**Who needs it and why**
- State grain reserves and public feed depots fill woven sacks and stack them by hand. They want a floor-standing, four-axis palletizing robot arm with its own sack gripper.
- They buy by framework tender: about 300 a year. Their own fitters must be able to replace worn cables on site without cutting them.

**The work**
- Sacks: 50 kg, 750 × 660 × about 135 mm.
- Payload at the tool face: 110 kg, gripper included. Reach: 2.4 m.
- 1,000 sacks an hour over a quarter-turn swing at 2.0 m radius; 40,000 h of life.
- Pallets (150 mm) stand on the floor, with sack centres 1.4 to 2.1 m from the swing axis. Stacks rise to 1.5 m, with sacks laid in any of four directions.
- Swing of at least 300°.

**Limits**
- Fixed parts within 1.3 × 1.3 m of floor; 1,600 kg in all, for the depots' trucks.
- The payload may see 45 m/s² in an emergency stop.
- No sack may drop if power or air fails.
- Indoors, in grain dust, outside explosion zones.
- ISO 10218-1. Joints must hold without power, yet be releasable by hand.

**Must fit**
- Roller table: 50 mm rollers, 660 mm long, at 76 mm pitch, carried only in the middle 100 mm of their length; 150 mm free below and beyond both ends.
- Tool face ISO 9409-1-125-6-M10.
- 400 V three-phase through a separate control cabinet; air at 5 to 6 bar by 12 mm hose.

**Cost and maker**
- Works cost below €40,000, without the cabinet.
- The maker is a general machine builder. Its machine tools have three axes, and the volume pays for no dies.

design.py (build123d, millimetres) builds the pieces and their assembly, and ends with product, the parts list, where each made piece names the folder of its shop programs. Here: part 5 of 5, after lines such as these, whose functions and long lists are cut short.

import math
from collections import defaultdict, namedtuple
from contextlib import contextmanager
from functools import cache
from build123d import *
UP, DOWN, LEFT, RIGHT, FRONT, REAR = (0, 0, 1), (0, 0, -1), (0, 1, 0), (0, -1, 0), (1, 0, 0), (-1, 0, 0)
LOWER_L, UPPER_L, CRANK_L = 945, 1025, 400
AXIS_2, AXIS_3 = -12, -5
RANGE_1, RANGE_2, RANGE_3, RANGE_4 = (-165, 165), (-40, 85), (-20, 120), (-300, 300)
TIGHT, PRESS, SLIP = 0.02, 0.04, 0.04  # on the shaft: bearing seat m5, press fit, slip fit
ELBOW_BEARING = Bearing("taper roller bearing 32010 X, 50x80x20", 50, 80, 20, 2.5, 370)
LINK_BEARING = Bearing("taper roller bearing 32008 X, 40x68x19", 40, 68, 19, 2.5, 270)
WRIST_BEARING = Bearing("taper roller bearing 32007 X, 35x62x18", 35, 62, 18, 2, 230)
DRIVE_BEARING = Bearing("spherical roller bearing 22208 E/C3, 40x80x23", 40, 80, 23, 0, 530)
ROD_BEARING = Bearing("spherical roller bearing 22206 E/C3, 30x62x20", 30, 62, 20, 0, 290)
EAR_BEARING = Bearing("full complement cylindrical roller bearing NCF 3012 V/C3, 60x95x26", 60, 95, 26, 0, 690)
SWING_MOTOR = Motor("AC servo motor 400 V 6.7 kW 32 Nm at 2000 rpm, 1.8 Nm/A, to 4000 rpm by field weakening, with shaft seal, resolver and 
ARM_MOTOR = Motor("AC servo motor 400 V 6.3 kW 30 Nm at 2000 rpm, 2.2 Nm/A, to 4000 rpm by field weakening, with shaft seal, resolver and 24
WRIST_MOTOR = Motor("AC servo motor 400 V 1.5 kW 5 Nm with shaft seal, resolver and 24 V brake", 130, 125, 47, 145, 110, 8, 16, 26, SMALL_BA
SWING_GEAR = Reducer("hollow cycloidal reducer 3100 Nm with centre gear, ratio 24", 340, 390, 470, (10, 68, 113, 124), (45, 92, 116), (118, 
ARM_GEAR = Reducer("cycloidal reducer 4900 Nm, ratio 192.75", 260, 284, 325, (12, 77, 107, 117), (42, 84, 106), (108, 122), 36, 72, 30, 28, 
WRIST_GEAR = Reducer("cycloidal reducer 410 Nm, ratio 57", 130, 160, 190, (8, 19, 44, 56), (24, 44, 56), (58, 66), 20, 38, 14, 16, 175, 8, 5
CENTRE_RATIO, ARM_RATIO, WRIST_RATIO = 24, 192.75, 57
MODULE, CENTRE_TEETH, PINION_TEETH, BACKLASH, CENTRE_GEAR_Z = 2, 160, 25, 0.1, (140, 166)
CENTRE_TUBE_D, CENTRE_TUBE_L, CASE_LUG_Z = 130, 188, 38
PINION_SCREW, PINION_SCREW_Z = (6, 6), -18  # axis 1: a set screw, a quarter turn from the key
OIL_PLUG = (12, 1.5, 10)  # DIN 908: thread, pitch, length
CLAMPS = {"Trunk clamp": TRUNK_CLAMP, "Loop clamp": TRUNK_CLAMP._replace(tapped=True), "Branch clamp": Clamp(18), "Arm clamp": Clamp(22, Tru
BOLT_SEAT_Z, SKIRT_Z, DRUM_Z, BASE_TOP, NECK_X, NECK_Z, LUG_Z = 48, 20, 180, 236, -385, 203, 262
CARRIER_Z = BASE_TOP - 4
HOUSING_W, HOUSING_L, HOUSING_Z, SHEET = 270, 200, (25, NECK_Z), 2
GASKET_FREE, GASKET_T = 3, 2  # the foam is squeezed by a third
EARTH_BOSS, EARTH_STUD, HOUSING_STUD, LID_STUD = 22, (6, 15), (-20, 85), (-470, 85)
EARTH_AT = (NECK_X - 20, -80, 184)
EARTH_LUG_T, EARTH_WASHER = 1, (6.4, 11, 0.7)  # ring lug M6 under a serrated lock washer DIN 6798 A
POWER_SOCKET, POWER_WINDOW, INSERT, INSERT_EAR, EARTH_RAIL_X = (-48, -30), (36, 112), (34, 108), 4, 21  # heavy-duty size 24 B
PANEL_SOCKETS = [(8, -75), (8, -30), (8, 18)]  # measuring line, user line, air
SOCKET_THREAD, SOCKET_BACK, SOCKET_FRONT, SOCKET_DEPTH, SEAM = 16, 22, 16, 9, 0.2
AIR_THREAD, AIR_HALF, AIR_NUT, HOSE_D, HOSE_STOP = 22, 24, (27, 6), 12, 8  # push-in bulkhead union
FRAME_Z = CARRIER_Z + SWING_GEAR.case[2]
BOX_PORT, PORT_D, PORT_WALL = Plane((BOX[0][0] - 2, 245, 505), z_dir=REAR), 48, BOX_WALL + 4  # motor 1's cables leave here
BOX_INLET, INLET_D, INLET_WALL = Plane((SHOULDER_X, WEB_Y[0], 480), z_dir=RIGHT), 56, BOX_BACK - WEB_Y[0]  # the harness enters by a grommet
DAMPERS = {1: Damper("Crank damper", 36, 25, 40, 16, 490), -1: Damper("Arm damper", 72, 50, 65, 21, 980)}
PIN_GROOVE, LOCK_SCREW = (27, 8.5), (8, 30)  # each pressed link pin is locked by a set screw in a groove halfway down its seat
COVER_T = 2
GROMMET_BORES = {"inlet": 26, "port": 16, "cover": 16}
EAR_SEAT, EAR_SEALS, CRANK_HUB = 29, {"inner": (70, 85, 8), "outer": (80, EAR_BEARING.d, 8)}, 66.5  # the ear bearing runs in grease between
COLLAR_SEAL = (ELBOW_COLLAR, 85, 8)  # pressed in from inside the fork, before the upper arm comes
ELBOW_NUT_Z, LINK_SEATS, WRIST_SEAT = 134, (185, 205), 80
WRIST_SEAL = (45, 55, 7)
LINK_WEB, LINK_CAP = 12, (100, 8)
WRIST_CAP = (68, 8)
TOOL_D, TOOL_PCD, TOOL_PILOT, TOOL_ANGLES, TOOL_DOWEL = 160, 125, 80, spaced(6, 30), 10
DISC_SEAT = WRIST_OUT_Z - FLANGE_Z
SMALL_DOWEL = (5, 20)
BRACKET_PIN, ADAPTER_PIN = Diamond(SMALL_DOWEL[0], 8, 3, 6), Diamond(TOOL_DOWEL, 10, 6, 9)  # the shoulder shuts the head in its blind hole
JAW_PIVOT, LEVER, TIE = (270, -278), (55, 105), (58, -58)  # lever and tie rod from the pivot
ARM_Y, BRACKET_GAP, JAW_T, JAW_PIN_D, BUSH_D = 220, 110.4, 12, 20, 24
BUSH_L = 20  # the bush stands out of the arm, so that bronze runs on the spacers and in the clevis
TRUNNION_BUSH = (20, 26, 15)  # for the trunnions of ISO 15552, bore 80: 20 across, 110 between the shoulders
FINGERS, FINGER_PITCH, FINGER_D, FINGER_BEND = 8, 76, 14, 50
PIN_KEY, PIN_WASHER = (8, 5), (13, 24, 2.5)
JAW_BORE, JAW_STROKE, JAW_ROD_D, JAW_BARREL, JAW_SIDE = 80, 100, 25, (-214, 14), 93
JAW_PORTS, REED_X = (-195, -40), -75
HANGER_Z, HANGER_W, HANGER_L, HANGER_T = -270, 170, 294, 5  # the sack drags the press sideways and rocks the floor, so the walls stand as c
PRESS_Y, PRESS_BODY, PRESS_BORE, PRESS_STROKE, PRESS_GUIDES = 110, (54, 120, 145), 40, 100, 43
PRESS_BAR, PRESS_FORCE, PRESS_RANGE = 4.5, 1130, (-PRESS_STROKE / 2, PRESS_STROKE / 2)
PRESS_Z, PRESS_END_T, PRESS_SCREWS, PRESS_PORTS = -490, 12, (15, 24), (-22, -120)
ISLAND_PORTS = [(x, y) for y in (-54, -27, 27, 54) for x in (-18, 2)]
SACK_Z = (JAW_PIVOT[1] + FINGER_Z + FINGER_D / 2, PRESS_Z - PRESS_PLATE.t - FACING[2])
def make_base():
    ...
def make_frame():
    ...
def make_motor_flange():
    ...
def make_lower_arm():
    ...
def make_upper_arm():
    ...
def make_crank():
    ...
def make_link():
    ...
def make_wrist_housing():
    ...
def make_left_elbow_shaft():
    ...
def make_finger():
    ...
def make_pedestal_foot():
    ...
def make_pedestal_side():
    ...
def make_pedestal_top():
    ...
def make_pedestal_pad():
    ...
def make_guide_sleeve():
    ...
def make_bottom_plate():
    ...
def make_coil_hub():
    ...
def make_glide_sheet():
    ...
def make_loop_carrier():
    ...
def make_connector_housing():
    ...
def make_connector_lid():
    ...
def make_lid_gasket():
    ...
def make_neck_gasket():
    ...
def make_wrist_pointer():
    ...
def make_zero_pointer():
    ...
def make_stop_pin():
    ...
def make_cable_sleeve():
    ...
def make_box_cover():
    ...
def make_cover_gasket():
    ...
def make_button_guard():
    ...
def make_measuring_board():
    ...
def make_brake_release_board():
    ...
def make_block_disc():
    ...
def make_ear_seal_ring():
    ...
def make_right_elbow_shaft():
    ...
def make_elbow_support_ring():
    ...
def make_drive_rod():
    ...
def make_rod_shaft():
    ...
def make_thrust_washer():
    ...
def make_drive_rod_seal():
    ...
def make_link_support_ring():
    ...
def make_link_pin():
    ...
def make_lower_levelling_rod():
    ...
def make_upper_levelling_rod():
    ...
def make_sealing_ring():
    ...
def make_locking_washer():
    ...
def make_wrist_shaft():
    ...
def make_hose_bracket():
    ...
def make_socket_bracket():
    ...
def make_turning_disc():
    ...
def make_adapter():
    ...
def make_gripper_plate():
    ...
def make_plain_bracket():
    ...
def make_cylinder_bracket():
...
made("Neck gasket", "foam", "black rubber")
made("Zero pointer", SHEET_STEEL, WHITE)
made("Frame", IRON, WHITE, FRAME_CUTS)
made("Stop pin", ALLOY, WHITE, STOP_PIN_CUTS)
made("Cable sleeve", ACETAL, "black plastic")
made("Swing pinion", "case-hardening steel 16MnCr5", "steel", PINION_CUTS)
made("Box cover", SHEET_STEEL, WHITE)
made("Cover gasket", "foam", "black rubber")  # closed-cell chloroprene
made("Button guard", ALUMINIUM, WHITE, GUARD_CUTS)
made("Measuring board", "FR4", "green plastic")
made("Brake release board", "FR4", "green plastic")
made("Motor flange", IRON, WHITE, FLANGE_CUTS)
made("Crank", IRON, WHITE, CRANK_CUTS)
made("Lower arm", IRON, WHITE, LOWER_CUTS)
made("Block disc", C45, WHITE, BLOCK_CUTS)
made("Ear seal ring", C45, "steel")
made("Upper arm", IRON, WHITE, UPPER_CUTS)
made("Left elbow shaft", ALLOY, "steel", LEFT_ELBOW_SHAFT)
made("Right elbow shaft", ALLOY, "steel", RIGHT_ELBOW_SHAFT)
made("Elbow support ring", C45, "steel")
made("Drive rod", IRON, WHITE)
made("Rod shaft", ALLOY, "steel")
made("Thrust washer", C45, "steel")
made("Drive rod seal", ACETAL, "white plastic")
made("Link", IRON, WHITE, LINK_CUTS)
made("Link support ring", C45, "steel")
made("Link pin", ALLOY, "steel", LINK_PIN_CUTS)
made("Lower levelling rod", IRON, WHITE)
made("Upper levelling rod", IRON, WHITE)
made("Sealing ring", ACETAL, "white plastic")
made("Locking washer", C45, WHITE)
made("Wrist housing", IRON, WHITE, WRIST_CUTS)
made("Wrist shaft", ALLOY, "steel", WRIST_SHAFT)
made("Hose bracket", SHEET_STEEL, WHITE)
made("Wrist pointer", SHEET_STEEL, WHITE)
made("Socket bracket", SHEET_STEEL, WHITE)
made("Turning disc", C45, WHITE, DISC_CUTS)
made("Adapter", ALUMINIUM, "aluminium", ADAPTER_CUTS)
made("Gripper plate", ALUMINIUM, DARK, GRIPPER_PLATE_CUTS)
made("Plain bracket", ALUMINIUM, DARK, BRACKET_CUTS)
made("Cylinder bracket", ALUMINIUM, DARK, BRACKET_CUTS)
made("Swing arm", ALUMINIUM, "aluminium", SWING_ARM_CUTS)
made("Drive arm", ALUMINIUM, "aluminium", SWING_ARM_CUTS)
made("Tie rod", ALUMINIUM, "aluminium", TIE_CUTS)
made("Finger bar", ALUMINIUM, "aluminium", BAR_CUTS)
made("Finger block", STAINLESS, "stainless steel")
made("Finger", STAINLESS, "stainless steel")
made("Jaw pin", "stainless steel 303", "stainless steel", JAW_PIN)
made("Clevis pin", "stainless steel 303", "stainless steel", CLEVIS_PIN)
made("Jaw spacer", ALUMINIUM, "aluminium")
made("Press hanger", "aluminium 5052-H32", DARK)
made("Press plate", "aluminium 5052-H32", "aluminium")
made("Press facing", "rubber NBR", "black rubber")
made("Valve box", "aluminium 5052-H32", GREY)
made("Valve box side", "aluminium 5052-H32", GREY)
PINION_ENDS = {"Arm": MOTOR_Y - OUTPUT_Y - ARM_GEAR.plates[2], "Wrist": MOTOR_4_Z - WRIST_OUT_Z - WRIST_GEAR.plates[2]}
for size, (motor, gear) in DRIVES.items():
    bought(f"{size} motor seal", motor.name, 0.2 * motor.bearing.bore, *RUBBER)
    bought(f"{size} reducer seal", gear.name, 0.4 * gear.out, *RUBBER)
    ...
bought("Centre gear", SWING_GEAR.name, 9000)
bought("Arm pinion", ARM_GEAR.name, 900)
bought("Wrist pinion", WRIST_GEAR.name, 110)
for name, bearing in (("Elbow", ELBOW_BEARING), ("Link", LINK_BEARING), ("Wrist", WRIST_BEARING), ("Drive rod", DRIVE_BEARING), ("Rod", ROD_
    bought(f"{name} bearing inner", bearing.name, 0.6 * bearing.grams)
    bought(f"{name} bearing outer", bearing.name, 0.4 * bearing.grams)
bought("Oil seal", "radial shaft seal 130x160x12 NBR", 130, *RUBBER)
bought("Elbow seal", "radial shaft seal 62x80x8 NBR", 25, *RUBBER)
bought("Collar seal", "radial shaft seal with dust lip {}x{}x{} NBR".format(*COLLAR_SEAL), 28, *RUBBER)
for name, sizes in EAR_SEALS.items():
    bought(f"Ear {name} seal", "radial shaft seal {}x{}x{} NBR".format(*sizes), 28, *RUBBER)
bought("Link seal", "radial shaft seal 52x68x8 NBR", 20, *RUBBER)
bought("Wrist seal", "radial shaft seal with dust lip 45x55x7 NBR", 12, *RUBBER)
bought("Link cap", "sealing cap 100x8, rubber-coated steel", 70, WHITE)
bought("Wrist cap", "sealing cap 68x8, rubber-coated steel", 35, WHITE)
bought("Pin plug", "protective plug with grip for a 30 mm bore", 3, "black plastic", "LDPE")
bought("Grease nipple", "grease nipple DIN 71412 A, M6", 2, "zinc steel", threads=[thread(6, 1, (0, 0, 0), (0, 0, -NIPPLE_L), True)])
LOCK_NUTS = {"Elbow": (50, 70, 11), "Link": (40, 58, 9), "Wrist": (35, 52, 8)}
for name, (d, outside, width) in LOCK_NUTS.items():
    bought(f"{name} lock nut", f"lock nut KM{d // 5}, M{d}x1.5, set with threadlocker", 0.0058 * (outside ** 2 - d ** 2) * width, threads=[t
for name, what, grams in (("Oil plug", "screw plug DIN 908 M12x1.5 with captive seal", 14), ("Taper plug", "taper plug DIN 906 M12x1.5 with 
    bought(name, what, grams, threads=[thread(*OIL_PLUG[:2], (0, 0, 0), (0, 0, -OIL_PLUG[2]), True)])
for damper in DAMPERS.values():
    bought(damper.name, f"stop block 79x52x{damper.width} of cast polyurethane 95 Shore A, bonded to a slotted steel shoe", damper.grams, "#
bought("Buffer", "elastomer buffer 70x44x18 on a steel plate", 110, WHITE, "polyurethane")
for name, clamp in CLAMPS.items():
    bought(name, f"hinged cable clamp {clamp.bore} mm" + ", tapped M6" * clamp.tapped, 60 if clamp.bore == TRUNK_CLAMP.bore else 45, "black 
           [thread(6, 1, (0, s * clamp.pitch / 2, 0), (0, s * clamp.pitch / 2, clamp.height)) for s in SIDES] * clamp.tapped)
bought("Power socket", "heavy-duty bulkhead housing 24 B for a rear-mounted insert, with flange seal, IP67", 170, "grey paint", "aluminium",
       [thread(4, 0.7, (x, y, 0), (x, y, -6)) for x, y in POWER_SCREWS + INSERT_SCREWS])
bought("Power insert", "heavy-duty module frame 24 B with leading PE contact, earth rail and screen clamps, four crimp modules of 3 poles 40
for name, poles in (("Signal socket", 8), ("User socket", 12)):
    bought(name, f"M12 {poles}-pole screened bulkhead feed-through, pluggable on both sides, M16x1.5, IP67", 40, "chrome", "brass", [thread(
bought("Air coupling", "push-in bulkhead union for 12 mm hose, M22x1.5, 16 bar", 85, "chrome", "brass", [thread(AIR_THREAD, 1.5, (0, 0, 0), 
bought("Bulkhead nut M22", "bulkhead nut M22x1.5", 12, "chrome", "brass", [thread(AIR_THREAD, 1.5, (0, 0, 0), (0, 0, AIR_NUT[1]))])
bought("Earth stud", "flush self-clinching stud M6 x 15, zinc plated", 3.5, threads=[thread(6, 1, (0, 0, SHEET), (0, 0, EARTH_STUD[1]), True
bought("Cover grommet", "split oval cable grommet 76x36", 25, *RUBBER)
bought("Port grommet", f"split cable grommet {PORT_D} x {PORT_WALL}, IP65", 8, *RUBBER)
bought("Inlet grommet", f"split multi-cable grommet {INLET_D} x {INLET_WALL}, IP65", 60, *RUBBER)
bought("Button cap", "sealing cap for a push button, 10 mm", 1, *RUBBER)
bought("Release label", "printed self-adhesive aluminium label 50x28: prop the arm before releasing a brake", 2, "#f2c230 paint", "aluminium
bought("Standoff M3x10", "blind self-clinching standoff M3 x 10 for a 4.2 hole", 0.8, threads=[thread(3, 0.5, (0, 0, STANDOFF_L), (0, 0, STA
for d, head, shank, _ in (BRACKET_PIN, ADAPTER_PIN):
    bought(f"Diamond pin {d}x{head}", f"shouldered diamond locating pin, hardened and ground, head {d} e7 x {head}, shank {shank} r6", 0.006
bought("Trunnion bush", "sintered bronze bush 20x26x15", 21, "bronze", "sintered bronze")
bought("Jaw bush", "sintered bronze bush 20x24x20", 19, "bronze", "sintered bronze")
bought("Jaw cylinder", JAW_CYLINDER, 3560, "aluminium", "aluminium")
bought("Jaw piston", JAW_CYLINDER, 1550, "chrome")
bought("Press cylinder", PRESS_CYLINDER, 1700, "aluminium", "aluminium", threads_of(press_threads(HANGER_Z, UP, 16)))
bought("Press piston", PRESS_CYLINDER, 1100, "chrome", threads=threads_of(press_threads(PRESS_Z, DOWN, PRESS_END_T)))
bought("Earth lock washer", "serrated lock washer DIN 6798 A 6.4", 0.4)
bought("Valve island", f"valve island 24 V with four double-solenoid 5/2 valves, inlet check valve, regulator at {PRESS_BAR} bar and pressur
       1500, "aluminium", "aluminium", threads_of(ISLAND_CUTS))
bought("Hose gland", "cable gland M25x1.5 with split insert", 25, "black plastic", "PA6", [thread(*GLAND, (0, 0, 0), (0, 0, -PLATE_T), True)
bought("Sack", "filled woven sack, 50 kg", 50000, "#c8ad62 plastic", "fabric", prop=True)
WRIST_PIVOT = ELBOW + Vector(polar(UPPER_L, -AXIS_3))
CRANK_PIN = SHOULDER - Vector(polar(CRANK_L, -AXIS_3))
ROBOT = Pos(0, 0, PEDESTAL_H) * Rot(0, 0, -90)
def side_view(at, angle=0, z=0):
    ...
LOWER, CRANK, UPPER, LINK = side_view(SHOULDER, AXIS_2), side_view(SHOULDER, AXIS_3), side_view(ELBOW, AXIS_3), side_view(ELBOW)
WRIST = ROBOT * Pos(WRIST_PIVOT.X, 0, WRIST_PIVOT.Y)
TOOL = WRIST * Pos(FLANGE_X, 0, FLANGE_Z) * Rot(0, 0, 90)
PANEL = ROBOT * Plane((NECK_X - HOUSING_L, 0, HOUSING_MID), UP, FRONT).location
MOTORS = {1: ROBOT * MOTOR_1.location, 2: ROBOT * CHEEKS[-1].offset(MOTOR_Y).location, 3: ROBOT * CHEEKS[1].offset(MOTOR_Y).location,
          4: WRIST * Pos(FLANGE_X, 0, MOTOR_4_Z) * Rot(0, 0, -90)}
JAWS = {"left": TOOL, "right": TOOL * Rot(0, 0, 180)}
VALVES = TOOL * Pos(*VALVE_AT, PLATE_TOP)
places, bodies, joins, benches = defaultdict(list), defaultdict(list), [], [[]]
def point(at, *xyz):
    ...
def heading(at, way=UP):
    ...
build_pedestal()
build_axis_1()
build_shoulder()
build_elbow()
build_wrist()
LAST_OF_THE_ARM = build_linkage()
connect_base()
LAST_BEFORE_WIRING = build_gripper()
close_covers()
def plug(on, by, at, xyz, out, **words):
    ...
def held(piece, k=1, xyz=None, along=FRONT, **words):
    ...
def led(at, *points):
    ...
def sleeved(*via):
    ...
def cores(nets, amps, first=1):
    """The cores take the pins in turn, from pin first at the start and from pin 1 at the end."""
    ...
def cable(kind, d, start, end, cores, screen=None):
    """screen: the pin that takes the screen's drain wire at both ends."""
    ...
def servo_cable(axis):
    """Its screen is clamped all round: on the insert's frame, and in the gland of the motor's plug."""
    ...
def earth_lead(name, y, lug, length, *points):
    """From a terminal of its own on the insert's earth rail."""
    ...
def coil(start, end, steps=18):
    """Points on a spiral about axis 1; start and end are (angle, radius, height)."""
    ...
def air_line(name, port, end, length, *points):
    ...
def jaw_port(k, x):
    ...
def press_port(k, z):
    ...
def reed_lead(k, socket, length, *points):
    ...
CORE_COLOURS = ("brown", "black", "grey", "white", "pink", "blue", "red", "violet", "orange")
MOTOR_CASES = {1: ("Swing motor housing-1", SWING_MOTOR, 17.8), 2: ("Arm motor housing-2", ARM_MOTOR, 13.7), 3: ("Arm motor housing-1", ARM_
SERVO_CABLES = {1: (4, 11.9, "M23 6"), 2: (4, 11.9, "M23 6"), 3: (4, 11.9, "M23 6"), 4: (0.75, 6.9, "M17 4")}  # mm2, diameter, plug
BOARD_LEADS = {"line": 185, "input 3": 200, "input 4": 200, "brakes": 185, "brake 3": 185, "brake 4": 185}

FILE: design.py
USER_NETS = ["IO_24V", "IO_0V", "JAWS_OPEN", "JAWS_SHUT", "PRESS_DOWN", "PRESS_UP", "LEFT_SHUT", "RIGHT_SHUT", "PRESS_HELD"]

# All supplies come from the controller's cabinet, through the sockets on the base:
#   400 V three-phase from four servo drives, power socket pins 1 to 12, by a screened cable to each motor: motor 1 17.8 A (31 peak), motors 2 and 3 13.7 A (25 peak), motor 4 3.5 A (11 peak).
#   24 V 3.1 A to the brake release board, twice: pin 13 unswitched and backed up by a battery, for its buttons, and pin 15 through the contactors, which opens all four brakes. Pin 14 is their return. Each brake has its own lead and plug.
#   24 V 0.3 A and an RS-422 line, 8-pole socket, to the measuring board; it excites and reads each resolver over a screened 6x0.14. These screens have a pin at both ends.
#   24 V 0.5 A, four valve outputs and three inputs, 12-pole socket, screened from shell to shell, to a like socket on the wrist. The gripper's own lead goes on to the valve island, and so do the reed switches.
#   Protective earth, by the power socket's leading PE contact to its frame and earth rail. From there one lead each goes to base, connector housing and lid, and a core (PE1 to PE4) to each motor.
#   Air at 5 to 6 bar, by a second coupling on the wrist to the valve island, and from there by two hoses to each cylinder. If air or current fails, the jaws stay locked and the press stays down.
# The fuses, the stop buttons and the contactors stand in the cabinet: they cut the drives and pin 15, and the springs close the brakes. The arm has no fan.
# The harness turns with the frame all the way down axis 1, untwisted. A greased coil of it in the base winds and unwinds like a clock spring, and takes the swing by bending alone.
# It is fed in from the frame, both ways, with the power modules out of their frame; every end is a plug, the clamps are hinged and the grommets split.
WRIST_USER, WRIST_AIR = places["User socket"][0], places["Air coupling"][0]
harnesses = [
    {"name": "Arm", "after": LAST_OF_THE_ARM,
     "ends": {
         "power": plug("Power socket-1", "heavy-duty 24", PANEL, (*POWER_SOCKET, SOCKET_BACK), UP, drawn="Power insert-1", amps=40, fitted_in_place=True, after="Power insert-1"),
         "measuring": plug("Signal socket-1", "M12 8", PANEL, (*PANEL_SOCKETS[0], SOCKET_BACK), UP, after="Power insert-1"),
         "user": plug("User socket-2", "M12 12", PANEL, (*PANEL_SOCKETS[1], SOCKET_BACK), UP, after="Power insert-1"),
         "air": plug("Air coupling-2", "fitting", PANEL, (*PANEL_SOCKETS[2], HOSE_STOP), UP, after="Power insert-1"),
         "line": {"board": "Measuring board-1", "ref": "J1"},
         "brakes": {"board": "Brake release board-1", "ref": "J1"},
         **{name: end for axis, (case, motor, _) in MOTOR_CASES.items() for name, end in {
             f"motor {axis}": plug(case, SERVO_CABLES[axis][2], MOTORS[axis], motor_sockets(motor)[0], RIGHT),
             f"resolver {axis}": plug(case, "M12 8", MOTORS[axis], motor_sockets(motor)[1], RIGHT),
             f"coil {axis}": plug(case, "M8 3", MOTORS[axis], motor_sockets(motor)[2], RIGHT),
             f"input {axis}": {"board": "Measuring board-1", "ref": f"J{axis + 1}"},
             f"brake {axis}": {"board": "Brake release board-1", "ref": f"J{axis + 1}"}}.items()},
         "wrist user": plug("User socket-1", "M12 12", WRIST_USER, (0, 0, SOCKET_BACK), UP, exit=heading(WRIST, REAR)),
         "wrist air": plug("Air coupling-1", "fitting", WRIST_AIR, (0, 0, HOSE_STOP), UP)},
     "holds": {
         "base": held("Trunk clamp", 2, after="Trunk clamp-2"), "loop": held("Loop clamp"), "frame": held("Trunk clamp"), "branch": held("Branch clamp"), "box": held("Inlet grommet", xyz=(0, 0, -INLET_WALL / 2), along=DOWN),
         "port": held("Port grommet", xyz=(0, 0, -PORT_WALL / 2), along=UP), "cover": held("Cover grommet", xyz=(0, 0, -COVER_T), along=DOWN, after="@cover"),
         **{f"arm {k}": held("Arm clamp", k) for k in (1, 2, 3, 4)}, "wrist": held("Wrist clamp"), "riser": {"tie": "Loop carrier-1", "at": point(ROBOT, 20, 17, 295), "along": heading(ROBOT)}},
     "runs": [
         ["power", 155, "base"], ["measuring", 165, "base"], ["user", 140, "base"], ["air", 186, "base"],
         sleeved("base", 2950, *led(ROBOT, (-290, -85, 54)), *coil((240, 185, 40), (1010, 150, 80)), "loop"),
         sleeved("loop", 290, *led(ROBOT, (100, 32, 122), (52, 36, 180)), "riser", 317, *led(ROBOT, (15, 10, 420), (60, 0, 500)), "frame"),
         sleeved("frame", 240, *led(ROBOT, (230, 35, 497)), "box"),
         sleeved("frame", 205, *led(ROBOT, (230, -28, 487)), "branch"),
         ["branch", 510, *led(ROBOT, (250, -300, 462), (245, -480, 490)), "motor 3"],
         ["branch", 530, *led(ROBOT, (268, -300, 462), (272, -480, 490)), "resolver 3"],
         ["branch", 520, *led(ROBOT, (274, -300, 466), (276, -460, 497)), "coil 3"],
         *[["box", length, end] for end, length in BOARD_LEADS.items()],
         ["box", 195, *led(ROBOT, (235, 222, 495)), "port"], ["port", 86, "motor 1"], ["port", 130, "resolver 1"], ["port", 140, "coil 1"],
         ["input 1", 290, *led(ROBOT, (175, 195, 472), (228, 195, 510), (228, 240, 520)), "port"], ["brake 1", 250, *led(ROBOT, (305, 215, 490), (220, 240, 515)), "port"],
         ["input 2", 200, *led(ROBOT, (228, 205, 462)), "cover"], ["brake 2", 160, *led(ROBOT, (298, 222, 476)), "cover"],
         ["box", 143, "cover"], ["cover", 310, *led(ROBOT, (275, 480, 495)), "motor 2"], ["cover", 335, *led(ROBOT, (250, 480, 495)), "resolver 2"],
         ["cover", 322, *led(ROBOT, (250, 460, 502)), "coil 2"],
         sleeved("frame", 775, *led(ROBOT, (240, 8, 560), (265, 20, 740)), "arm 1", 420, "arm 2", 635, *led(LOWER, (10, 880, -5)), *led(UPPER, (110, 75, 0)), "arm 3", 465, "arm 4"),
         ["arm 4", 380, *led(WRIST, (-150, 12, 26), (-60, 10, 4), (20, 16, -45)), "motor 4"],
         ["arm 4", 392, *led(WRIST, (-150, 0, 28), (-60, -8, 6), (20, -12, -42)), "resolver 4"],
         ["arm 4", 391, *led(WRIST, (-150, 0, 36), (-60, -2, 16), (20, -12, -24)), "coil 4"],
         sleeved("arm 4", 423, *led(WRIST, (-150, -6, 0), (-60, -4, -16), (20, -14, -70)), "wrist"),
         ["wrist", 190, *led(WRIST, (190, -78, -68)), "wrist user"],
         ["wrist", 268, *led(WRIST, (200, -80, -92), (305, -84, -78)), "wrist air"]],
     "cables": [
         *[servo_cable(axis) for axis in MOTORS],
         cable("3x0.75 robot cable", 5.7, "power", "brakes", cores(["BUTTON_24V", "GND", "RELEASE"], 3.1, 13)),
         *[cable("2x0.34 robot cable", 4.6, f"brake {axis}", f"coil {axis}", [[f"BRAKE{axis}", "1", "1", "brown", 0.9], ["GND", "2", "3", "blue", 0.9]]) for axis in MOTORS],
         *[cable("6x0.14 screened robot cable, twisted pairs", 5, f"input {axis}", f"resolver {axis}",
                 cores(["EXC", "GND", *(f"{wave}{axis}{pole}" for wave in ("SIN", "COS") for pole in "+-")], 0.05), 7) for axis in MOTORS],
         cable("6x0.14 screened robot cable, twisted pairs", 5, "measuring", "line",
               [[net, pin, pin, colour, amps] for net, pin, colour, amps in zip(("+24V", "GND", "TX+", "TX-", "RX+", "RX-"), "123467", CORE_COLOURS, (0.3, 0.3, *[0.05] * 4))], 8),
         cable("10x0.25 screened robot cable", 6.9, "user", "wrist user", cores(USER_NETS, 0.5)),
         {"kind": "black PU hose 12x8", "d": HOSE_D, "from": "air", "to": "wrist air"}]},
    earth_lead("Base", 25, plug("Earth screw-1", "ring M6", ROBOT, EARTH_AT, REAR, row=heading(ROBOT)), 235, (-500, -70, 110)),

    earth_lead("Housing", 38, plug("Earth stud-1", "ring M6", PANEL, (*HOUSING_STUD, SHEET), REAR, row=heading(PANEL)), 145, (-535, -45, 70), (-565, -80, 55)),
    earth_lead("Lid", -38, plug("Earth stud-2", "ring M6", ROBOT, (*LID_STUD, NECK_Z + GASKET_T), FRONT, row=heading(ROBOT, DOWN)), 280, (-500, 105, 85), (-420, 105, 130)),
    {"name": "Gripper", "after": LAST_BEFORE_WIRING,
     "ends": {"user": plug("User socket-1", "M12 12", WRIST_USER, (0, 0, -SOCKET_FRONT), DOWN),
              "air": plug("Air coupling-1", "fitting", WRIST_AIR, (0, 0, -HOSE_STOP), DOWN),
              "valves": plug("Valve island-1", "M12 12", VALVES, (*ISLAND_SIGNAL, ISLAND_MOUTH), DOWN),
              "supply": plug("Valve island-1", "fitting", VALVES, (*ISLAND_SUPPLY, ISLAND_MOUTH), DOWN)},
     "holds": {"horn": held("Horn clamp"), "gland": held("Hose gland", xyz=(0, 0, 7), along=DOWN)},
     "runs": [
         ["user", 140, "horn"], ["air", 176, "horn"],
         # The loop to the gripper is long enough for the whole range of axis 4, and so wider than a cell needs
         sleeved("horn", 1000, *led(WRIST, (280, -380, 70), (250, -450, -110), (225, -230, -190)), "gland"),
         ["gland", 500, *led(TOOL, (-90, 0, -200), (95, 10, -200)), "supply"],
         ["gland", 540, *led(TOOL, (-90, -12, -215), (95, -10, -220)), "valves"]],
     "cables": [cable("10x0.25 robot cable", 6.3, "user", "valves", cores(USER_NETS, 0.5)), {"kind": "black PU hose 12x8", "d": HOSE_D, "from": "air", "to": "supply"}]},
    air_line("Left jaw shuts", ISLAND_PORTS[0], jaw_port(1, JAW_PORTS[0]), 640, (170, -120, -330), (60, -205, -345), (-50, -220, -320)),
    air_line("Left jaw opens", ISLAND_PORTS[1], jaw_port(1, JAW_PORTS[1]), 455, (200, -110, -300), (115, -200, -310)),
    air_line("Front press down", ISLAND_PORTS[2], press_port(2, PRESS_PORTS[0]), 305, (160, -40, -260)),
    air_line("Front press up", ISLAND_PORTS[3], press_port(2, PRESS_PORTS[1]), 430, (190, -30, -350)),
    air_line("Rear press down", ISLAND_PORTS[4], press_port(1, PRESS_PORTS[0]), 290, (165, 90, -260)),
    air_line("Rear press up", ISLAND_PORTS[5], press_port(1, PRESS_PORTS[1]), 410, (190, 85, -350)),
    air_line("Right jaw shuts", ISLAND_PORTS[6], jaw_port(2, JAW_PORTS[0]), 385, (190, 130, -290), (120, 200, -310)),
    air_line("Right jaw opens", ISLAND_PORTS[7], jaw_port(2, JAW_PORTS[1]), 605, (180, 150, -335), (-20, 215, -340)),
    reed_lead(1, ISLAND_INPUTS[1], 350, (50, -120, -185), (95, -92, -200), (230, -50, -205)),
    reed_lead(2, ISLAND_INPUTS[0], 395, (-25, 120, -185), (95, 95, -200), (215, 118, -205)),
]


# ================================================================ Product
def hinge(name, on, moves, at, turn=None, way=DOWN, **words):
    return {"name": name, "type": "hinge", "on": on, "moves": moves, "at": point(at), "axis": heading(at, way), **({"range": list(turn)} if turn else {}), **words}


def slide(name, on, moves, at, way, travel, **words):
    return {"name": name, "type": "slide", "on": on, "moves": moves, "at": point(at), "axis": heading(at, way), "range": list(travel), **words}


def loop(first, second, at):
    return {"between": [first, second], "at": point(at), "axis": heading(at)}


def copies(name, part):
    return [at * part for at in places[name]]


if __name__ == "__main__":
    assembly = Compound(children=[
        *copies("Pedestal foot", make_pedestal_foot()),  # Pedestal foot
        *copies("Pedestal side", make_pedestal_side()),  # Pedestal side
        *copies("Pedestal top", make_pedestal_top()),  # Pedestal top
        *copies("Pedestal pad", make_pedestal_pad()),  # Pedestal pad
        *copies("Guide sleeve", make_guide_sleeve()),  # Guide sleeve
        *copies("Base", make_base()),  # Base
        *copies("Bottom plate", make_bottom_plate()),  # Bottom plate
        *copies("Glide sheet", make_glide_sheet()),  # Glide sheet
        *copies("Coil hub", make_coil_hub()),  # Coil hub
        *copies("Loop carrier", make_loop_carrier()),  # Loop carrier
        *copies("Connector housing", make_connector_housing()),  # Connector housing
        *copies("Connector lid", make_connector_lid()),  # Connector lid
        *copies("Lid gasket", make_lid_gasket()),  # Lid gasket
        *copies("Neck gasket", make_neck_gasket()),  # Neck gasket
        *copies("Zero pointer", make_zero_pointer()),  # Zero pointer
        *copies("Frame", make_frame()),  # Frame
        *copies("Stop pin", make_stop_pin()),  # Stop pin
        *copies("Cable sleeve", make_cable_sleeve()),  # Cable sleeve
        *copies("Swing pinion", make_swing_pinion()),  # Swing pinion
        *copies("Box cover", make_box_cover()),  # Box cover
        *copies("Cover gasket", make_cover_gasket()),  # Cover gasket
        *copies("Button guard", make_button_guard()),  # Button guard
        *copies("Measuring board", make_measuring_board()),  # Measuring board
        *copies("Brake release board", make_brake_release_board()),  # Brake release board
        *copies("Motor flange", make_motor_flange()),  # Motor flange
        *copies("Crank", make_crank()),  # Crank
        *copies("Lower arm", make_lower_arm()),  # Lower arm
        *copies("Block disc", make_block_disc()),  # Block disc
        *copies("Ear seal ring", make_ear_seal_ring()),  # Ear seal ring
        *copies("Upper arm", make_upper_arm()),  # Upper arm
        *copies("Left elbow shaft", make_left_elbow_shaft()),  # Left elbow shaft
        *copies("Right elbow shaft", make_right_elbow_shaft()),  # Right elbow shaft
        *copies("Elbow support ring", make_elbow_support_ring()),  # Elbow support ring
        *copies("Drive rod", make_drive_rod()),  # Drive rod
        *copies("Rod shaft", make_rod_shaft()),  # Rod shaft
        *copies("Thrust washer", make_thrust_washer()),  # Thrust washer
        *copies("Drive rod seal", make_drive_rod_seal()),  # Drive rod seal
        *copies("Link", make_link()),  # Link
        *copies("Link support ring", make_link_support_ring()),  # Link support ring
        *copies("Link pin", make_link_pin()),  # Link pin
        *copies("Lower levelling rod", make_lower_levelling_rod()),  # Lower levelling rod
        *copies("Upper levelling rod", make_upper_levelling_rod()),  # Upper levelling rod
        *copies("Sealing ring", make_sealing_ring()),  # Sealing ring
        *copies("Locking washer", make_locking_washer()),  # Locking washer
        *copies("Wrist housing", make_wrist_housing()),  # Wrist housing
        *copies("Wrist shaft", make_wrist_shaft()),  # Wrist shaft
        *copies("Hose bracket", make_hose_bracket()),  # Hose bracket
        *copies("Wrist pointer", make_wrist_pointer()),  # Wrist pointer
        *copies("Socket bracket", make_socket_bracket()),  # Socket bracket
        *copies("Turning disc", make_turning_disc()),  # Turning disc
        *copies("Adapter", make_adapter()),  # Adapter
        *copies("Gripper plate", make_gripper_plate()),  # Gripper plate
        *copies("Plain bracket", make_plain_bracket()),  # Plain bracket
        *copies("Cylinder bracket", make_cylinder_bracket()),  # Cylinder bracket
        *copies("Swing arm", make_swing_arm()),  # Swing arm
        *copies("Drive arm", make_drive_arm()),  # Drive arm
        *copies("Tie rod", make_tie_rod()),  # Tie rod
        *copies("Finger bar", make_finger_bar()),  # Finger bar
        *copies("Finger block", make_finger_block()),  # Finger block
        *copies("Finger", make_finger()),  # Finger
        *copies("Jaw pin", make_jaw_pin()),  # Jaw pin
        *copies("Clevis pin", make_clevis_pin()),  # Clevis pin
        *copies("Jaw spacer", make_jaw_spacer()),  # Jaw spacer
        *copies("Press hanger", make_press_hanger()),  # Press hanger
        *copies("Press plate", make_press_plate()),  # Press plate
        *copies("Press facing", make_press_facing()),  # Press facing
        *copies("Valve box", make_valve_box()),  # Valve box
        *copies("Valve box side", make_valve_box_side()),  # Valve box side
        *copies("Swing motor housing", make_motor_housing(SWING_MOTOR)),  # Swing motor housing
        *copies("Swing motor cover", make_motor_cover(SWING_MOTOR)),  # Swing motor cover
        *copies("Swing motor stator", make_stator(SWING_MOTOR)),  # Swing motor stator
        *copies("Swing motor rotor", make_rotor(SWING_MOTOR)),  # Swing motor rotor
        *copies("Swing motor brake", make_brake(SWING_MOTOR)),  # Swing motor brake
        *copies("Swing motor resolver", make_ring(16.6, 52, 18)),  # Swing motor resolver
        *copies("Swing motor bearing", make_ring(*SWING_MOTOR.bearing[1:4])),  # Swing motor bearing
        *copies("Swing motor seal", make_lip_seal(*SWING_MOTOR.seal)),  # Swing motor seal
        *copies("Swing reducer seal", make_lip_seal(*SWING_GEAR.seal)),  # Swing reducer seal
        *copies("Swing reducer case", make_reducer_case(SWING_GEAR)),  # Swing reducer case
        *copies("Swing reducer carrier", make_carrier(SWING_GEAR)),  # Swing reducer carrier
        *copies("Swing reducer disc", make_cycloid_disc(SWING_GEAR)),  # Swing reducer disc
        *copies("Swing reducer crankshaft", make_crankshaft(SWING_GEAR)),  # Swing reducer crankshaft
        *copies("Swing reducer bearing", make_ring(*race_sizes(SWING_GEAR))),  # Swing reducer bearing
        *copies("Arm motor housing", make_motor_housing(ARM_MOTOR)),  # Arm motor housing
        *copies("Arm motor cover", make_motor_cover(ARM_MOTOR)),  # Arm motor cover
        *copies("Arm motor stator", make_stator(ARM_MOTOR)),  # Arm motor stator
        *copies("Arm motor rotor", make_rotor(ARM_MOTOR)),  # Arm motor rotor
        *copies("Arm motor brake", make_brake(ARM_MOTOR)),  # Arm motor brake
        *copies("Arm motor resolver", make_ring(16.6, 52, 18)),  # Arm motor resolver
        *copies("Arm motor bearing", make_ring(*ARM_MOTOR.bearing[1:4])),  # Arm motor bearing
        *copies("Arm motor seal", make_lip_seal(*ARM_MOTOR.seal)),  # Arm motor seal
        *copies("Arm reducer seal", make_lip_seal(*ARM_GEAR.seal)),  # Arm reducer seal
        *copies("Arm reducer case", make_reducer_case(ARM_GEAR)),  # Arm reducer case
        *copies("Arm reducer carrier", make_carrier(ARM_GEAR)),  # Arm reducer carrier
        *copies("Arm reducer disc", make_cycloid_disc(ARM_GEAR)),  # Arm reducer disc
        *copies("Arm reducer crankshaft", make_crankshaft(ARM_GEAR)),  # Arm reducer crankshaft
        *copies("Arm reducer bearing", make_ring(*race_sizes(ARM_GEAR))),  # Arm reducer bearing
        *copies("Wrist motor housing", make_motor_housing(WRIST_MOTOR)),  # Wrist motor housing
        *copies("Wrist motor cover", make_motor_cover(WRIST_MOTOR)),  # Wrist motor cover
        *copies("Wrist motor stator", make_stator(WRIST_MOTOR)),  # Wrist motor stator
        *copies("Wrist motor rotor", make_rotor(WRIST_MOTOR)),  # Wrist motor rotor
        *copies("Wrist motor brake", make_brake(WRIST_MOTOR)),  # Wrist motor brake
        *copies("Wrist motor resolver", make_ring(16.6, 52, 18)),  # Wrist motor resolver
        *copies("Wrist motor bearing", make_ring(*WRIST_MOTOR.bearing[1:4])),  # Wrist motor bearing
        *copies("Wrist motor seal", make_lip_seal(*WRIST_MOTOR.seal)),  # Wrist motor seal
        *copies("Wrist reducer seal", make_lip_seal(*WRIST_GEAR.seal)),  # Wrist reducer seal
        *copies("Wrist reducer case", make_reducer_case(WRIST_GEAR)),  # Wrist reducer case
        *copies("Wrist reducer carrier", make_carrier(WRIST_GEAR)),  # Wrist reducer carrier
        *copies("Wrist reducer disc", make_cycloid_disc(WRIST_GEAR)),  # Wrist reducer disc
        *copies("Wrist reducer crankshaft", make_crankshaft(WRIST_GEAR)),  # Wrist reducer crankshaft
        *copies("Wrist reducer bearing", make_ring(*race_sizes(WRIST_GEAR))),  # Wrist reducer bearing
        *copies("Centre gear", make_centre_gear()),  # Centre gear
        *copies("Arm pinion", make_pinion(ARM_MOTOR, ARM_GEAR.sun, PINION_ENDS["Arm"])),  # Arm pinion
        *copies("Wrist pinion", make_pinion(WRIST_MOTOR, WRIST_GEAR.sun, PINION_ENDS["Wrist"])),  # Wrist pinion
        *copies("Elbow bearing inner", make_bearing_ring(ELBOW_BEARING, False)),  # Elbow bearing inner
        *copies("Elbow bearing outer", make_bearing_ring(ELBOW_BEARING, True)),  # Elbow bearing outer
        *copies("Link bearing inner", make_bearing_ring(LINK_BEARING, False)),  # Link bearing inner
        *copies("Link bearing outer", make_bearing_ring(LINK_BEARING, True)),  # Link bearing outer
        *copies("Wrist bearing inner", make_bearing_ring(WRIST_BEARING, False)),  # Wrist bearing inner
        *copies("Wrist bearing outer", make_bearing_ring(WRIST_BEARING, True)),  # Wrist bearing outer
        *copies("Drive rod bearing inner", make_bearing_ring(DRIVE_BEARING, False)),  # Drive rod bearing inner
        *copies("Drive rod bearing outer", make_bearing_ring(DRIVE_BEARING, True)),  # Drive rod bearing outer
        *copies("Rod bearing inner", make_bearing_ring(ROD_BEARING, False)),  # Rod bearing inner
        *copies("Rod bearing outer", make_bearing_ring(ROD_BEARING, True)),  # Rod bearing outer
        *copies("Ear bearing inner", make_bearing_ring(EAR_BEARING, False)),  # Ear bearing inner
        *copies("Ear bearing outer", make_bearing_ring(EAR_BEARING, True)),  # Ear bearing outer
        *copies("Oil seal", make_lip_seal(CENTRE_TUBE_D, 160, 12)),  # Oil seal
        *copies("Ear inner seal", make_lip_seal(*EAR_SEALS["inner"])),  # Ear inner seal
        *copies("Ear outer seal", make_lip_seal(*EAR_SEALS["outer"])),  # Ear outer seal
        *copies("Elbow seal", make_lip_seal(62, ELBOW_BEARING.d, 8)),  # Elbow seal
        *copies("Collar seal", make_lip_seal(*COLLAR_SEAL)),  # Collar seal
        *copies("Link seal", make_lip_seal(52, LINK_BEARING.d, 8)),  # Link seal
        *copies("Wrist seal", make_lip_seal(*WRIST_SEAL)),  # Wrist seal
        *copies("Link cap", make_sealing_cap(*LINK_CAP)),  # Link cap
        *copies("Wrist cap", make_sealing_cap(*WRIST_CAP)),  # Wrist cap
        *copies("Pin plug", make_pin_plug()),  # Pin plug
        *copies("Grease nipple", make_grease_nipple()),  # Grease nipple
        *copies("Elbow lock nut", make_lock_nut(*LOCK_NUTS["Elbow"])),  # Elbow lock nut
        *copies("Link lock nut", make_lock_nut(*LOCK_NUTS["Link"])),  # Link lock nut
        *copies("Wrist lock nut", make_lock_nut(*LOCK_NUTS["Wrist"])),  # Wrist lock nut
        *copies("Oil plug", make_oil_plug()),  # Oil plug
        *copies("Taper plug", make_set_screw(OIL_PLUG[0], OIL_PLUG[2])),  # Taper plug
        *copies("Crank damper", make_damper(DAMPERS[1])),  # Crank damper
        *copies("Arm damper", make_damper(DAMPERS[-1])),  # Arm damper
        *copies("Buffer", make_buffer()),  # Buffer
        *copies("Trunk clamp", make_cable_clamp(CLAMPS["Trunk clamp"])),  # Trunk clamp
        *copies("Loop clamp", make_cable_clamp(CLAMPS["Loop clamp"])),  # Loop clamp
        *copies("Branch clamp", make_cable_clamp(CLAMPS["Branch clamp"])),  # Branch clamp
        *copies("Arm clamp", make_cable_clamp(CLAMPS["Arm clamp"])),  # Arm clamp
        *copies("Wrist clamp", make_cable_clamp(CLAMPS["Wrist clamp"])),  # Wrist clamp
        *copies("Horn clamp", make_cable_clamp(CLAMPS["Horn clamp"])),  # Horn clamp
        *copies("Power socket", make_power_socket()),  # Power socket
        *copies("Power insert", make_power_insert()),  # Power insert
        *copies("Signal socket", make_feed_through([(0, 1), (2.8, 7)])),  # Signal socket
        *copies("User socket", make_feed_through([(1.2, 3), (3.2, 9)])),  # User socket
        *copies("Air coupling", make_air_coupling()),  # Air coupling
        *copies("Bulkhead nut M22", make_nut(AIR_THREAD, *AIR_NUT)),  # Bulkhead nut M22
        *copies("Earth stud", make_earth_stud()),  # Earth stud
        *copies("Cover grommet", make_grommet()),  # Cover grommet
        *copies("Port grommet", make_wall_grommet(PORT_D, PORT_WALL, GROMMET_BORES["port"])),  # Port grommet
        *copies("Inlet grommet", make_wall_grommet(INLET_D, INLET_WALL, GROMMET_BORES["inlet"])),  # Inlet grommet
        *copies("Button cap", make_button_cap()),  # Button cap
        *copies("Release label", make_release_label()),  # Release label
        *copies("Standoff M3x10", make_standoff()),  # Standoff M3x10
        *copies("Trunnion bush", make_ring(TRUNNION_BUSH[0], TRUNNION_BUSH[1] + PRESS, TRUNNION_BUSH[2])),  # Trunnion bush
        *copies("Jaw bush", make_ring(JAW_PIN_D, BUSH_D + PRESS, BUSH_L)),  # Jaw bush
        *copies("Jaw cylinder", make_jaw_cylinder()),  # Jaw cylinder
        *copies("Jaw piston", make_jaw_piston()),  # Jaw piston
        *copies("Press cylinder", make_press_cylinder()),  # Press cylinder
        *copies("Press piston", make_press_piston()),  # Press piston
        *copies("Earth lock washer", make_ring(*EARTH_WASHER)),  # Earth lock washer
        *copies("Valve island", make_valve_island()),  # Valve island
        *copies("Hose gland", make_gland()),  # Hose gland
        *copies("Sack", make_sack()),  # Sack
        *copies("O-ring 385", make_o_ring(385)),  # O-ring 385
        *copies("Screw M12x100", make_cap_screw(12, 100)),  # Screw M12x100
        *copies("O-ring 35", make_o_ring(35)),  # O-ring 35
        *copies("Screw M16x55", make_cap_screw(16, 55)),  # Screw M16x55
        *copies("Screw M6x16", make_cap_screw(6, 16)),  # Screw M6x16
        *copies("Washer M24", make_ring(25, 44, 4)),  # Washer M24
        *copies("Bolt M24x90", make_hexagon_bolt(24, 90)),  # Bolt M24x90
        *copies("Earth screw", make_cap_screw(6, 12)),  # Earth screw
        *copies("Screw M4x8", make_cap_screw(4, 8)),  # Screw M4x8
        *copies("Thin nut M16", make_nut(16, 24, 8)),  # Thin nut M16
        *copies("Screw M6x12", make_cap_screw(6, 12)),  # Screw M6x12
        *copies("Screw M12x30", make_cap_screw(12, 30)),  # Screw M12x30
        *copies("Screw M10x100", make_cap_screw(10, 100)),  # Screw M10x100
        *copies("Screw M5x30", make_cap_screw(5, 30)),  # Screw M5x30
        *copies("Screw M5x12", make_cap_screw(5, 12)),  # Screw M5x12
        *copies("Screw M5x20", make_cap_screw(5, 20)),  # Screw M5x20
        *copies("Screw M4x12", make_cap_screw(4, 12)),  # Screw M4x12
        *copies("Screw M6x55", make_cap_screw(6, 55)),  # Screw M6x55
        *copies("Screw M8x40", make_cap_screw(8, 40)),  # Screw M8x40
        *copies("Set screw M6x6", make_set_screw(*PINION_SCREW)),  # Set screw M6x6
        *copies("O-ring 125", make_o_ring(125)),  # O-ring 125
        *copies("Screw M12x35", make_cap_screw(12, 35)),  # Screw M12x35
        *copies("O-ring 279", make_o_ring(279)),  # O-ring 279
        *copies("Screw M12x70", make_cap_screw(12, 70)),  # Screw M12x70
        *copies("Screw M6x60", make_cap_screw(6, 60)),  # Screw M6x60
        *copies("Screw M6x80", make_cap_screw(6, 80)),  # Screw M6x80
        *copies("Screw M6x20", make_cap_screw(6, 20)),  # Screw M6x20
        *copies("Screw M8x65", make_cap_screw(8, 65)),  # Screw M8x65
        *copies("Screw M6x45", make_cap_screw(6, 45)),  # Screw M6x45
        *copies("Set screw M8x30", make_set_screw(*LOCK_SCREW)),  # Set screw M8x30
        *copies("O-ring 155", make_o_ring(155)),  # O-ring 155
        *copies("Screw M10x30", make_cap_screw(10, 30)),  # Screw M10x30
        *copies("O-ring 105", make_o_ring(105)),  # O-ring 105
        *copies("Screw M8x25", make_cap_screw(8, 25)),  # Screw M8x25
        *copies("Countersunk screw M10x35", make_countersunk_screw(10, 35)),  # Countersunk screw M10x35
        *copies("Diamond pin 10x10", make_diamond_pin(ADAPTER_PIN)),  # Diamond pin 10x10
        *copies("Diamond pin 5x8", make_diamond_pin(BRACKET_PIN)),  # Diamond pin 5x8
        *copies("Dowel 5x20", make_dowel(*SMALL_DOWEL)),  # Dowel 5x20
        *copies("Countersunk screw M10x30", make_countersunk_screw(10, 30)),  # Countersunk screw M10x30
        *copies("Screw M6x25", make_cap_screw(6, 25)),  # Screw M6x25
        *copies("Countersunk screw M6x16", make_countersunk_screw(6, 16)),  # Countersunk screw M6x16
        *copies("Screw M6x35", make_cap_screw(6, 35)),  # Screw M6x35
        *copies("Lock nut M12", make_nylon_nut(12, 18, 10.8)),  # Lock nut M12
        *copies("Washer M12", make_ring(*PIN_WASHER)),  # Washer M12
        *copies("Lock nut M6", make_nylon_nut(6, 10, 5.2)),  # Lock nut M6
        *copies("Screw M3x6", make_cap_screw(3, 6)),  # Screw M3x6
    ])

    jaws = [(side, k, places["Jaw cylinder"][k], places["Drive arm"][k]) for k, side in enumerate(JAWS)]
    product = {
        "name": "Four-axis bag palletizing robot, 110 kg, 2.4 m",
        "yearly": 300,
        "pieces": pieces,
        "bodies": bodies,
        "joins": joins,

        # The controller keeps the arms 25 to 155 degrees apart, which gives the reach, and the gripper off the pedestal; pin and dampers meet a degree past its limits.
        "joints": [
            hinge("axis 1", "base", "frame", ROBOT * Pos(0, 0, FRAME_Z), RANGE_1, UP),
            hinge("axis 2", "frame", "lower arm", LOWER, [a - AXIS_2 for a in RANGE_2], after={"axis 3": sum(RANGE_2) / 2 - AXIS_3}),
            hinge("axis 3", "frame", "crank", CRANK, [a - AXIS_3 for a in RANGE_3], after={"axis 2": sum(RANGE_3) / 2 - AXIS_2}),
            hinge("elbow", "lower arm", "upper arm", UPPER),
            hinge("crank pin", "crank", "drive rod", side_view(CRANK_PIN)),
            hinge("post pin", "frame", "lower rod", places["Lower levelling rod"][0]),
            hinge("link pivot", "upper arm", "link", LINK * Pos(0, 0, LINK_SEATS[0])),
            hinge("link pin", "link", "upper rod", places["Upper levelling rod"][0]),
            hinge("wrist pivot", "upper arm", "wrist", side_view(WRIST_PIVOT)),
            hinge("axis 4", "wrist", "tool", TOOL * Pos(0, 0, DISC_SEAT + 20), RANGE_4, UP),
            hinge("centre gear", "frame", "centre gear", ROBOT * Pos(0, 0, CARRIER_Z + CENTRE_GEAR_Z[0]), way=UP),
            *[hinge(f"rotor {axis}", "wrist" if axis == 4 else "frame", f"rotor {axis}", at, way=UP) for axis, at in MOTORS.items()],
            *[joint for side, _, cylinder, arm in jaws for joint in (
                hinge(f"{side} trunnion", "tool", f"{side} cylinder", cylinder),
                slide(f"{side} stroke", f"{side} cylinder", f"{side} piston", cylinder, REAR, (0, JAW_STROKE)),
                hinge(f"{side} jaw", "tool", f"{side} jaw", arm, way=UP))],
            slide("press", "tool", "press plate", TOOL * Pos(0, PRESS_Y, HANGER_Z - PRESS_BODY[2]), UP, PRESS_RANGE),
            slide("drop", "tool", "sack", TOOL * Pos(0, 0, SACK_Z[0]), DOWN, (0, 150), after={f"{side} stroke": JAW_STROKE for side in JAWS}, loose=True),
        ],
        "loops": [
            loop("drive rod", "upper arm", UPPER * Pos(-CRANK_L, 0)),
            loop("lower rod", "link", places["Lower levelling rod"][0] * Pos(LOWER_L, 0)),
            loop("upper rod", "wrist", places["Upper levelling rod"][0] * Pos(UPPER_L, 0)),
            *[loop(f"{side} piston", f"{side} jaw", arm * Pos(*LEVER)) for side, _, _, arm in jaws],
        ],
        "stops": [
            *[{"joint": f"{side} stroke", "at": at, "between": [f"Jaw piston-{k + 1}", f"Jaw cylinder-{k + 1}"]} for side, k, _, _ in jaws for at in (0, JAW_STROKE)],
            *[{"joint": "press", "at": at, "between": ["Press piston-1", "Press cylinder-1"]} for at in PRESS_RANGE],
        ],
        "couples": [
            {"follows": "centre gear", "drive": "axis 1", "ratio": -CENTRE_RATIO, "between": ["Centre gear-1", "Swing reducer carrier-1"], "unit": True},
            {"follows": "rotor 1", "drive": "centre gear", "ratio": -CENTRE_TEETH / PINION_TEETH, "between": ["Swing pinion-1", "Centre gear-1"]},
            {"follows": "rotor 2", "drive": "axis 2", "ratio": ARM_RATIO, "between": ["Arm pinion-2", "Arm reducer crankshaft-4"], "unit": True},
            {"follows": "rotor 3", "drive": "axis 3", "ratio": -ARM_RATIO, "between": ["Arm pinion-1", "Arm reducer crankshaft-1"], "unit": True},
            {"follows": "rotor 4", "drive": "axis 4", "ratio": WRIST_RATIO, "between": ["Wrist pinion-1", "Wrist reducer crankshaft-1"], "unit": True},
        ],
        # Motor torque x ratio x 0.8, with peaks of 56, 52 and 15 Nm; axis 1 is rated by its reducer. The jaws pull at 5 and 6 bar; the press pulls and pushes at its own pressure.
        "drives": [
            {"joint": "axis 1", "by": ["Swing motor stator-1", "Swing motor rotor-1"], "rated": 3100, "peak": 6850, "speed": 145, "brake": True},
            {"joint": "axis 2", "by": ["Arm motor stator-2", "Arm motor rotor-2"], "rated": 4600, "peak": 8000, "speed": 110, "brake": True},
            {"joint": "axis 3", "by": ["Arm motor stator-1", "Arm motor rotor-1"], "rated": 4600, "peak": 8000, "speed": 120, "brake": True},
            {"joint": "axis 4", "by": ["Wrist motor stator-1", "Wrist motor rotor-1"], "rated": 225, "peak": 680, "speed": 400, "brake": True},
            *[{"joint": f"{side} stroke", "by": [f"Jaw cylinder-{k + 1}", f"Jaw piston-{k + 1}"], "rated": 2260, "peak": 2720, "speed": 300} for side, k, _, _ in jaws],
            {"joint": "press", "by": ["Press cylinder-1", "Press piston-1"], "rated": 950, "peak": PRESS_FORCE, "speed": 300},
        ],
        "tools": [{"on": "Turning disc-1", "at": point(TOOL), "payload_kg": 110}],
        "carries": [{"on": [f"Finger-{k + 1}" for k in range(2 * FINGERS)], "newtons": 490 + PRESS_FORCE}],  # sack and press
        "harnesses": harnesses,
        "order": benches[0],
        "show": [
            {"move": {"axis 1": -70, "axis 2": 45, "axis 3": 55, "axis 4": -70}, "seconds": 1.3},
            {"move": {"axis 1": -30, "axis 2": 20, "axis 3": 10, "axis 4": 0}, "seconds": 1},
            {"move": {"axis 1": 100, "axis 2": 45, "axis 3": 25, "axis 4": 170}, "seconds": 1.6},
            {"move": {"axis 2": 77, "axis 3": 67}, "seconds": 1},
            {"move": {f"{side} stroke": JAW_STROKE for side in JAWS}, "seconds": 0.6},
            {"move": {"drop": 150, "press": PRESS_RANGE[1]}, "seconds": 0.5},
        ],
        "stands": False,
        "mounted": [f"Pedestal foot-{k}" for k in (1, 2, 3, 4)],
        "spec": {"grams": 925000 + 58000 + 410000,
                 "volts": 400, "mates": [["Turning disc-1", f"PCD {TOOL_PCD}"]],
                 "flows": [{"of": "air", "bar": 6, "in": point(PANEL, *PANEL_SOCKETS[2]), "out": point(WRIST_AIR), "bore": 7}],
                 "loads": [{"on": "Turning disc-1", "newtons": 110 * 45, "way": list(DOWN), "at": point(TOOL)}]},  # the payload in an emergency stop
    }
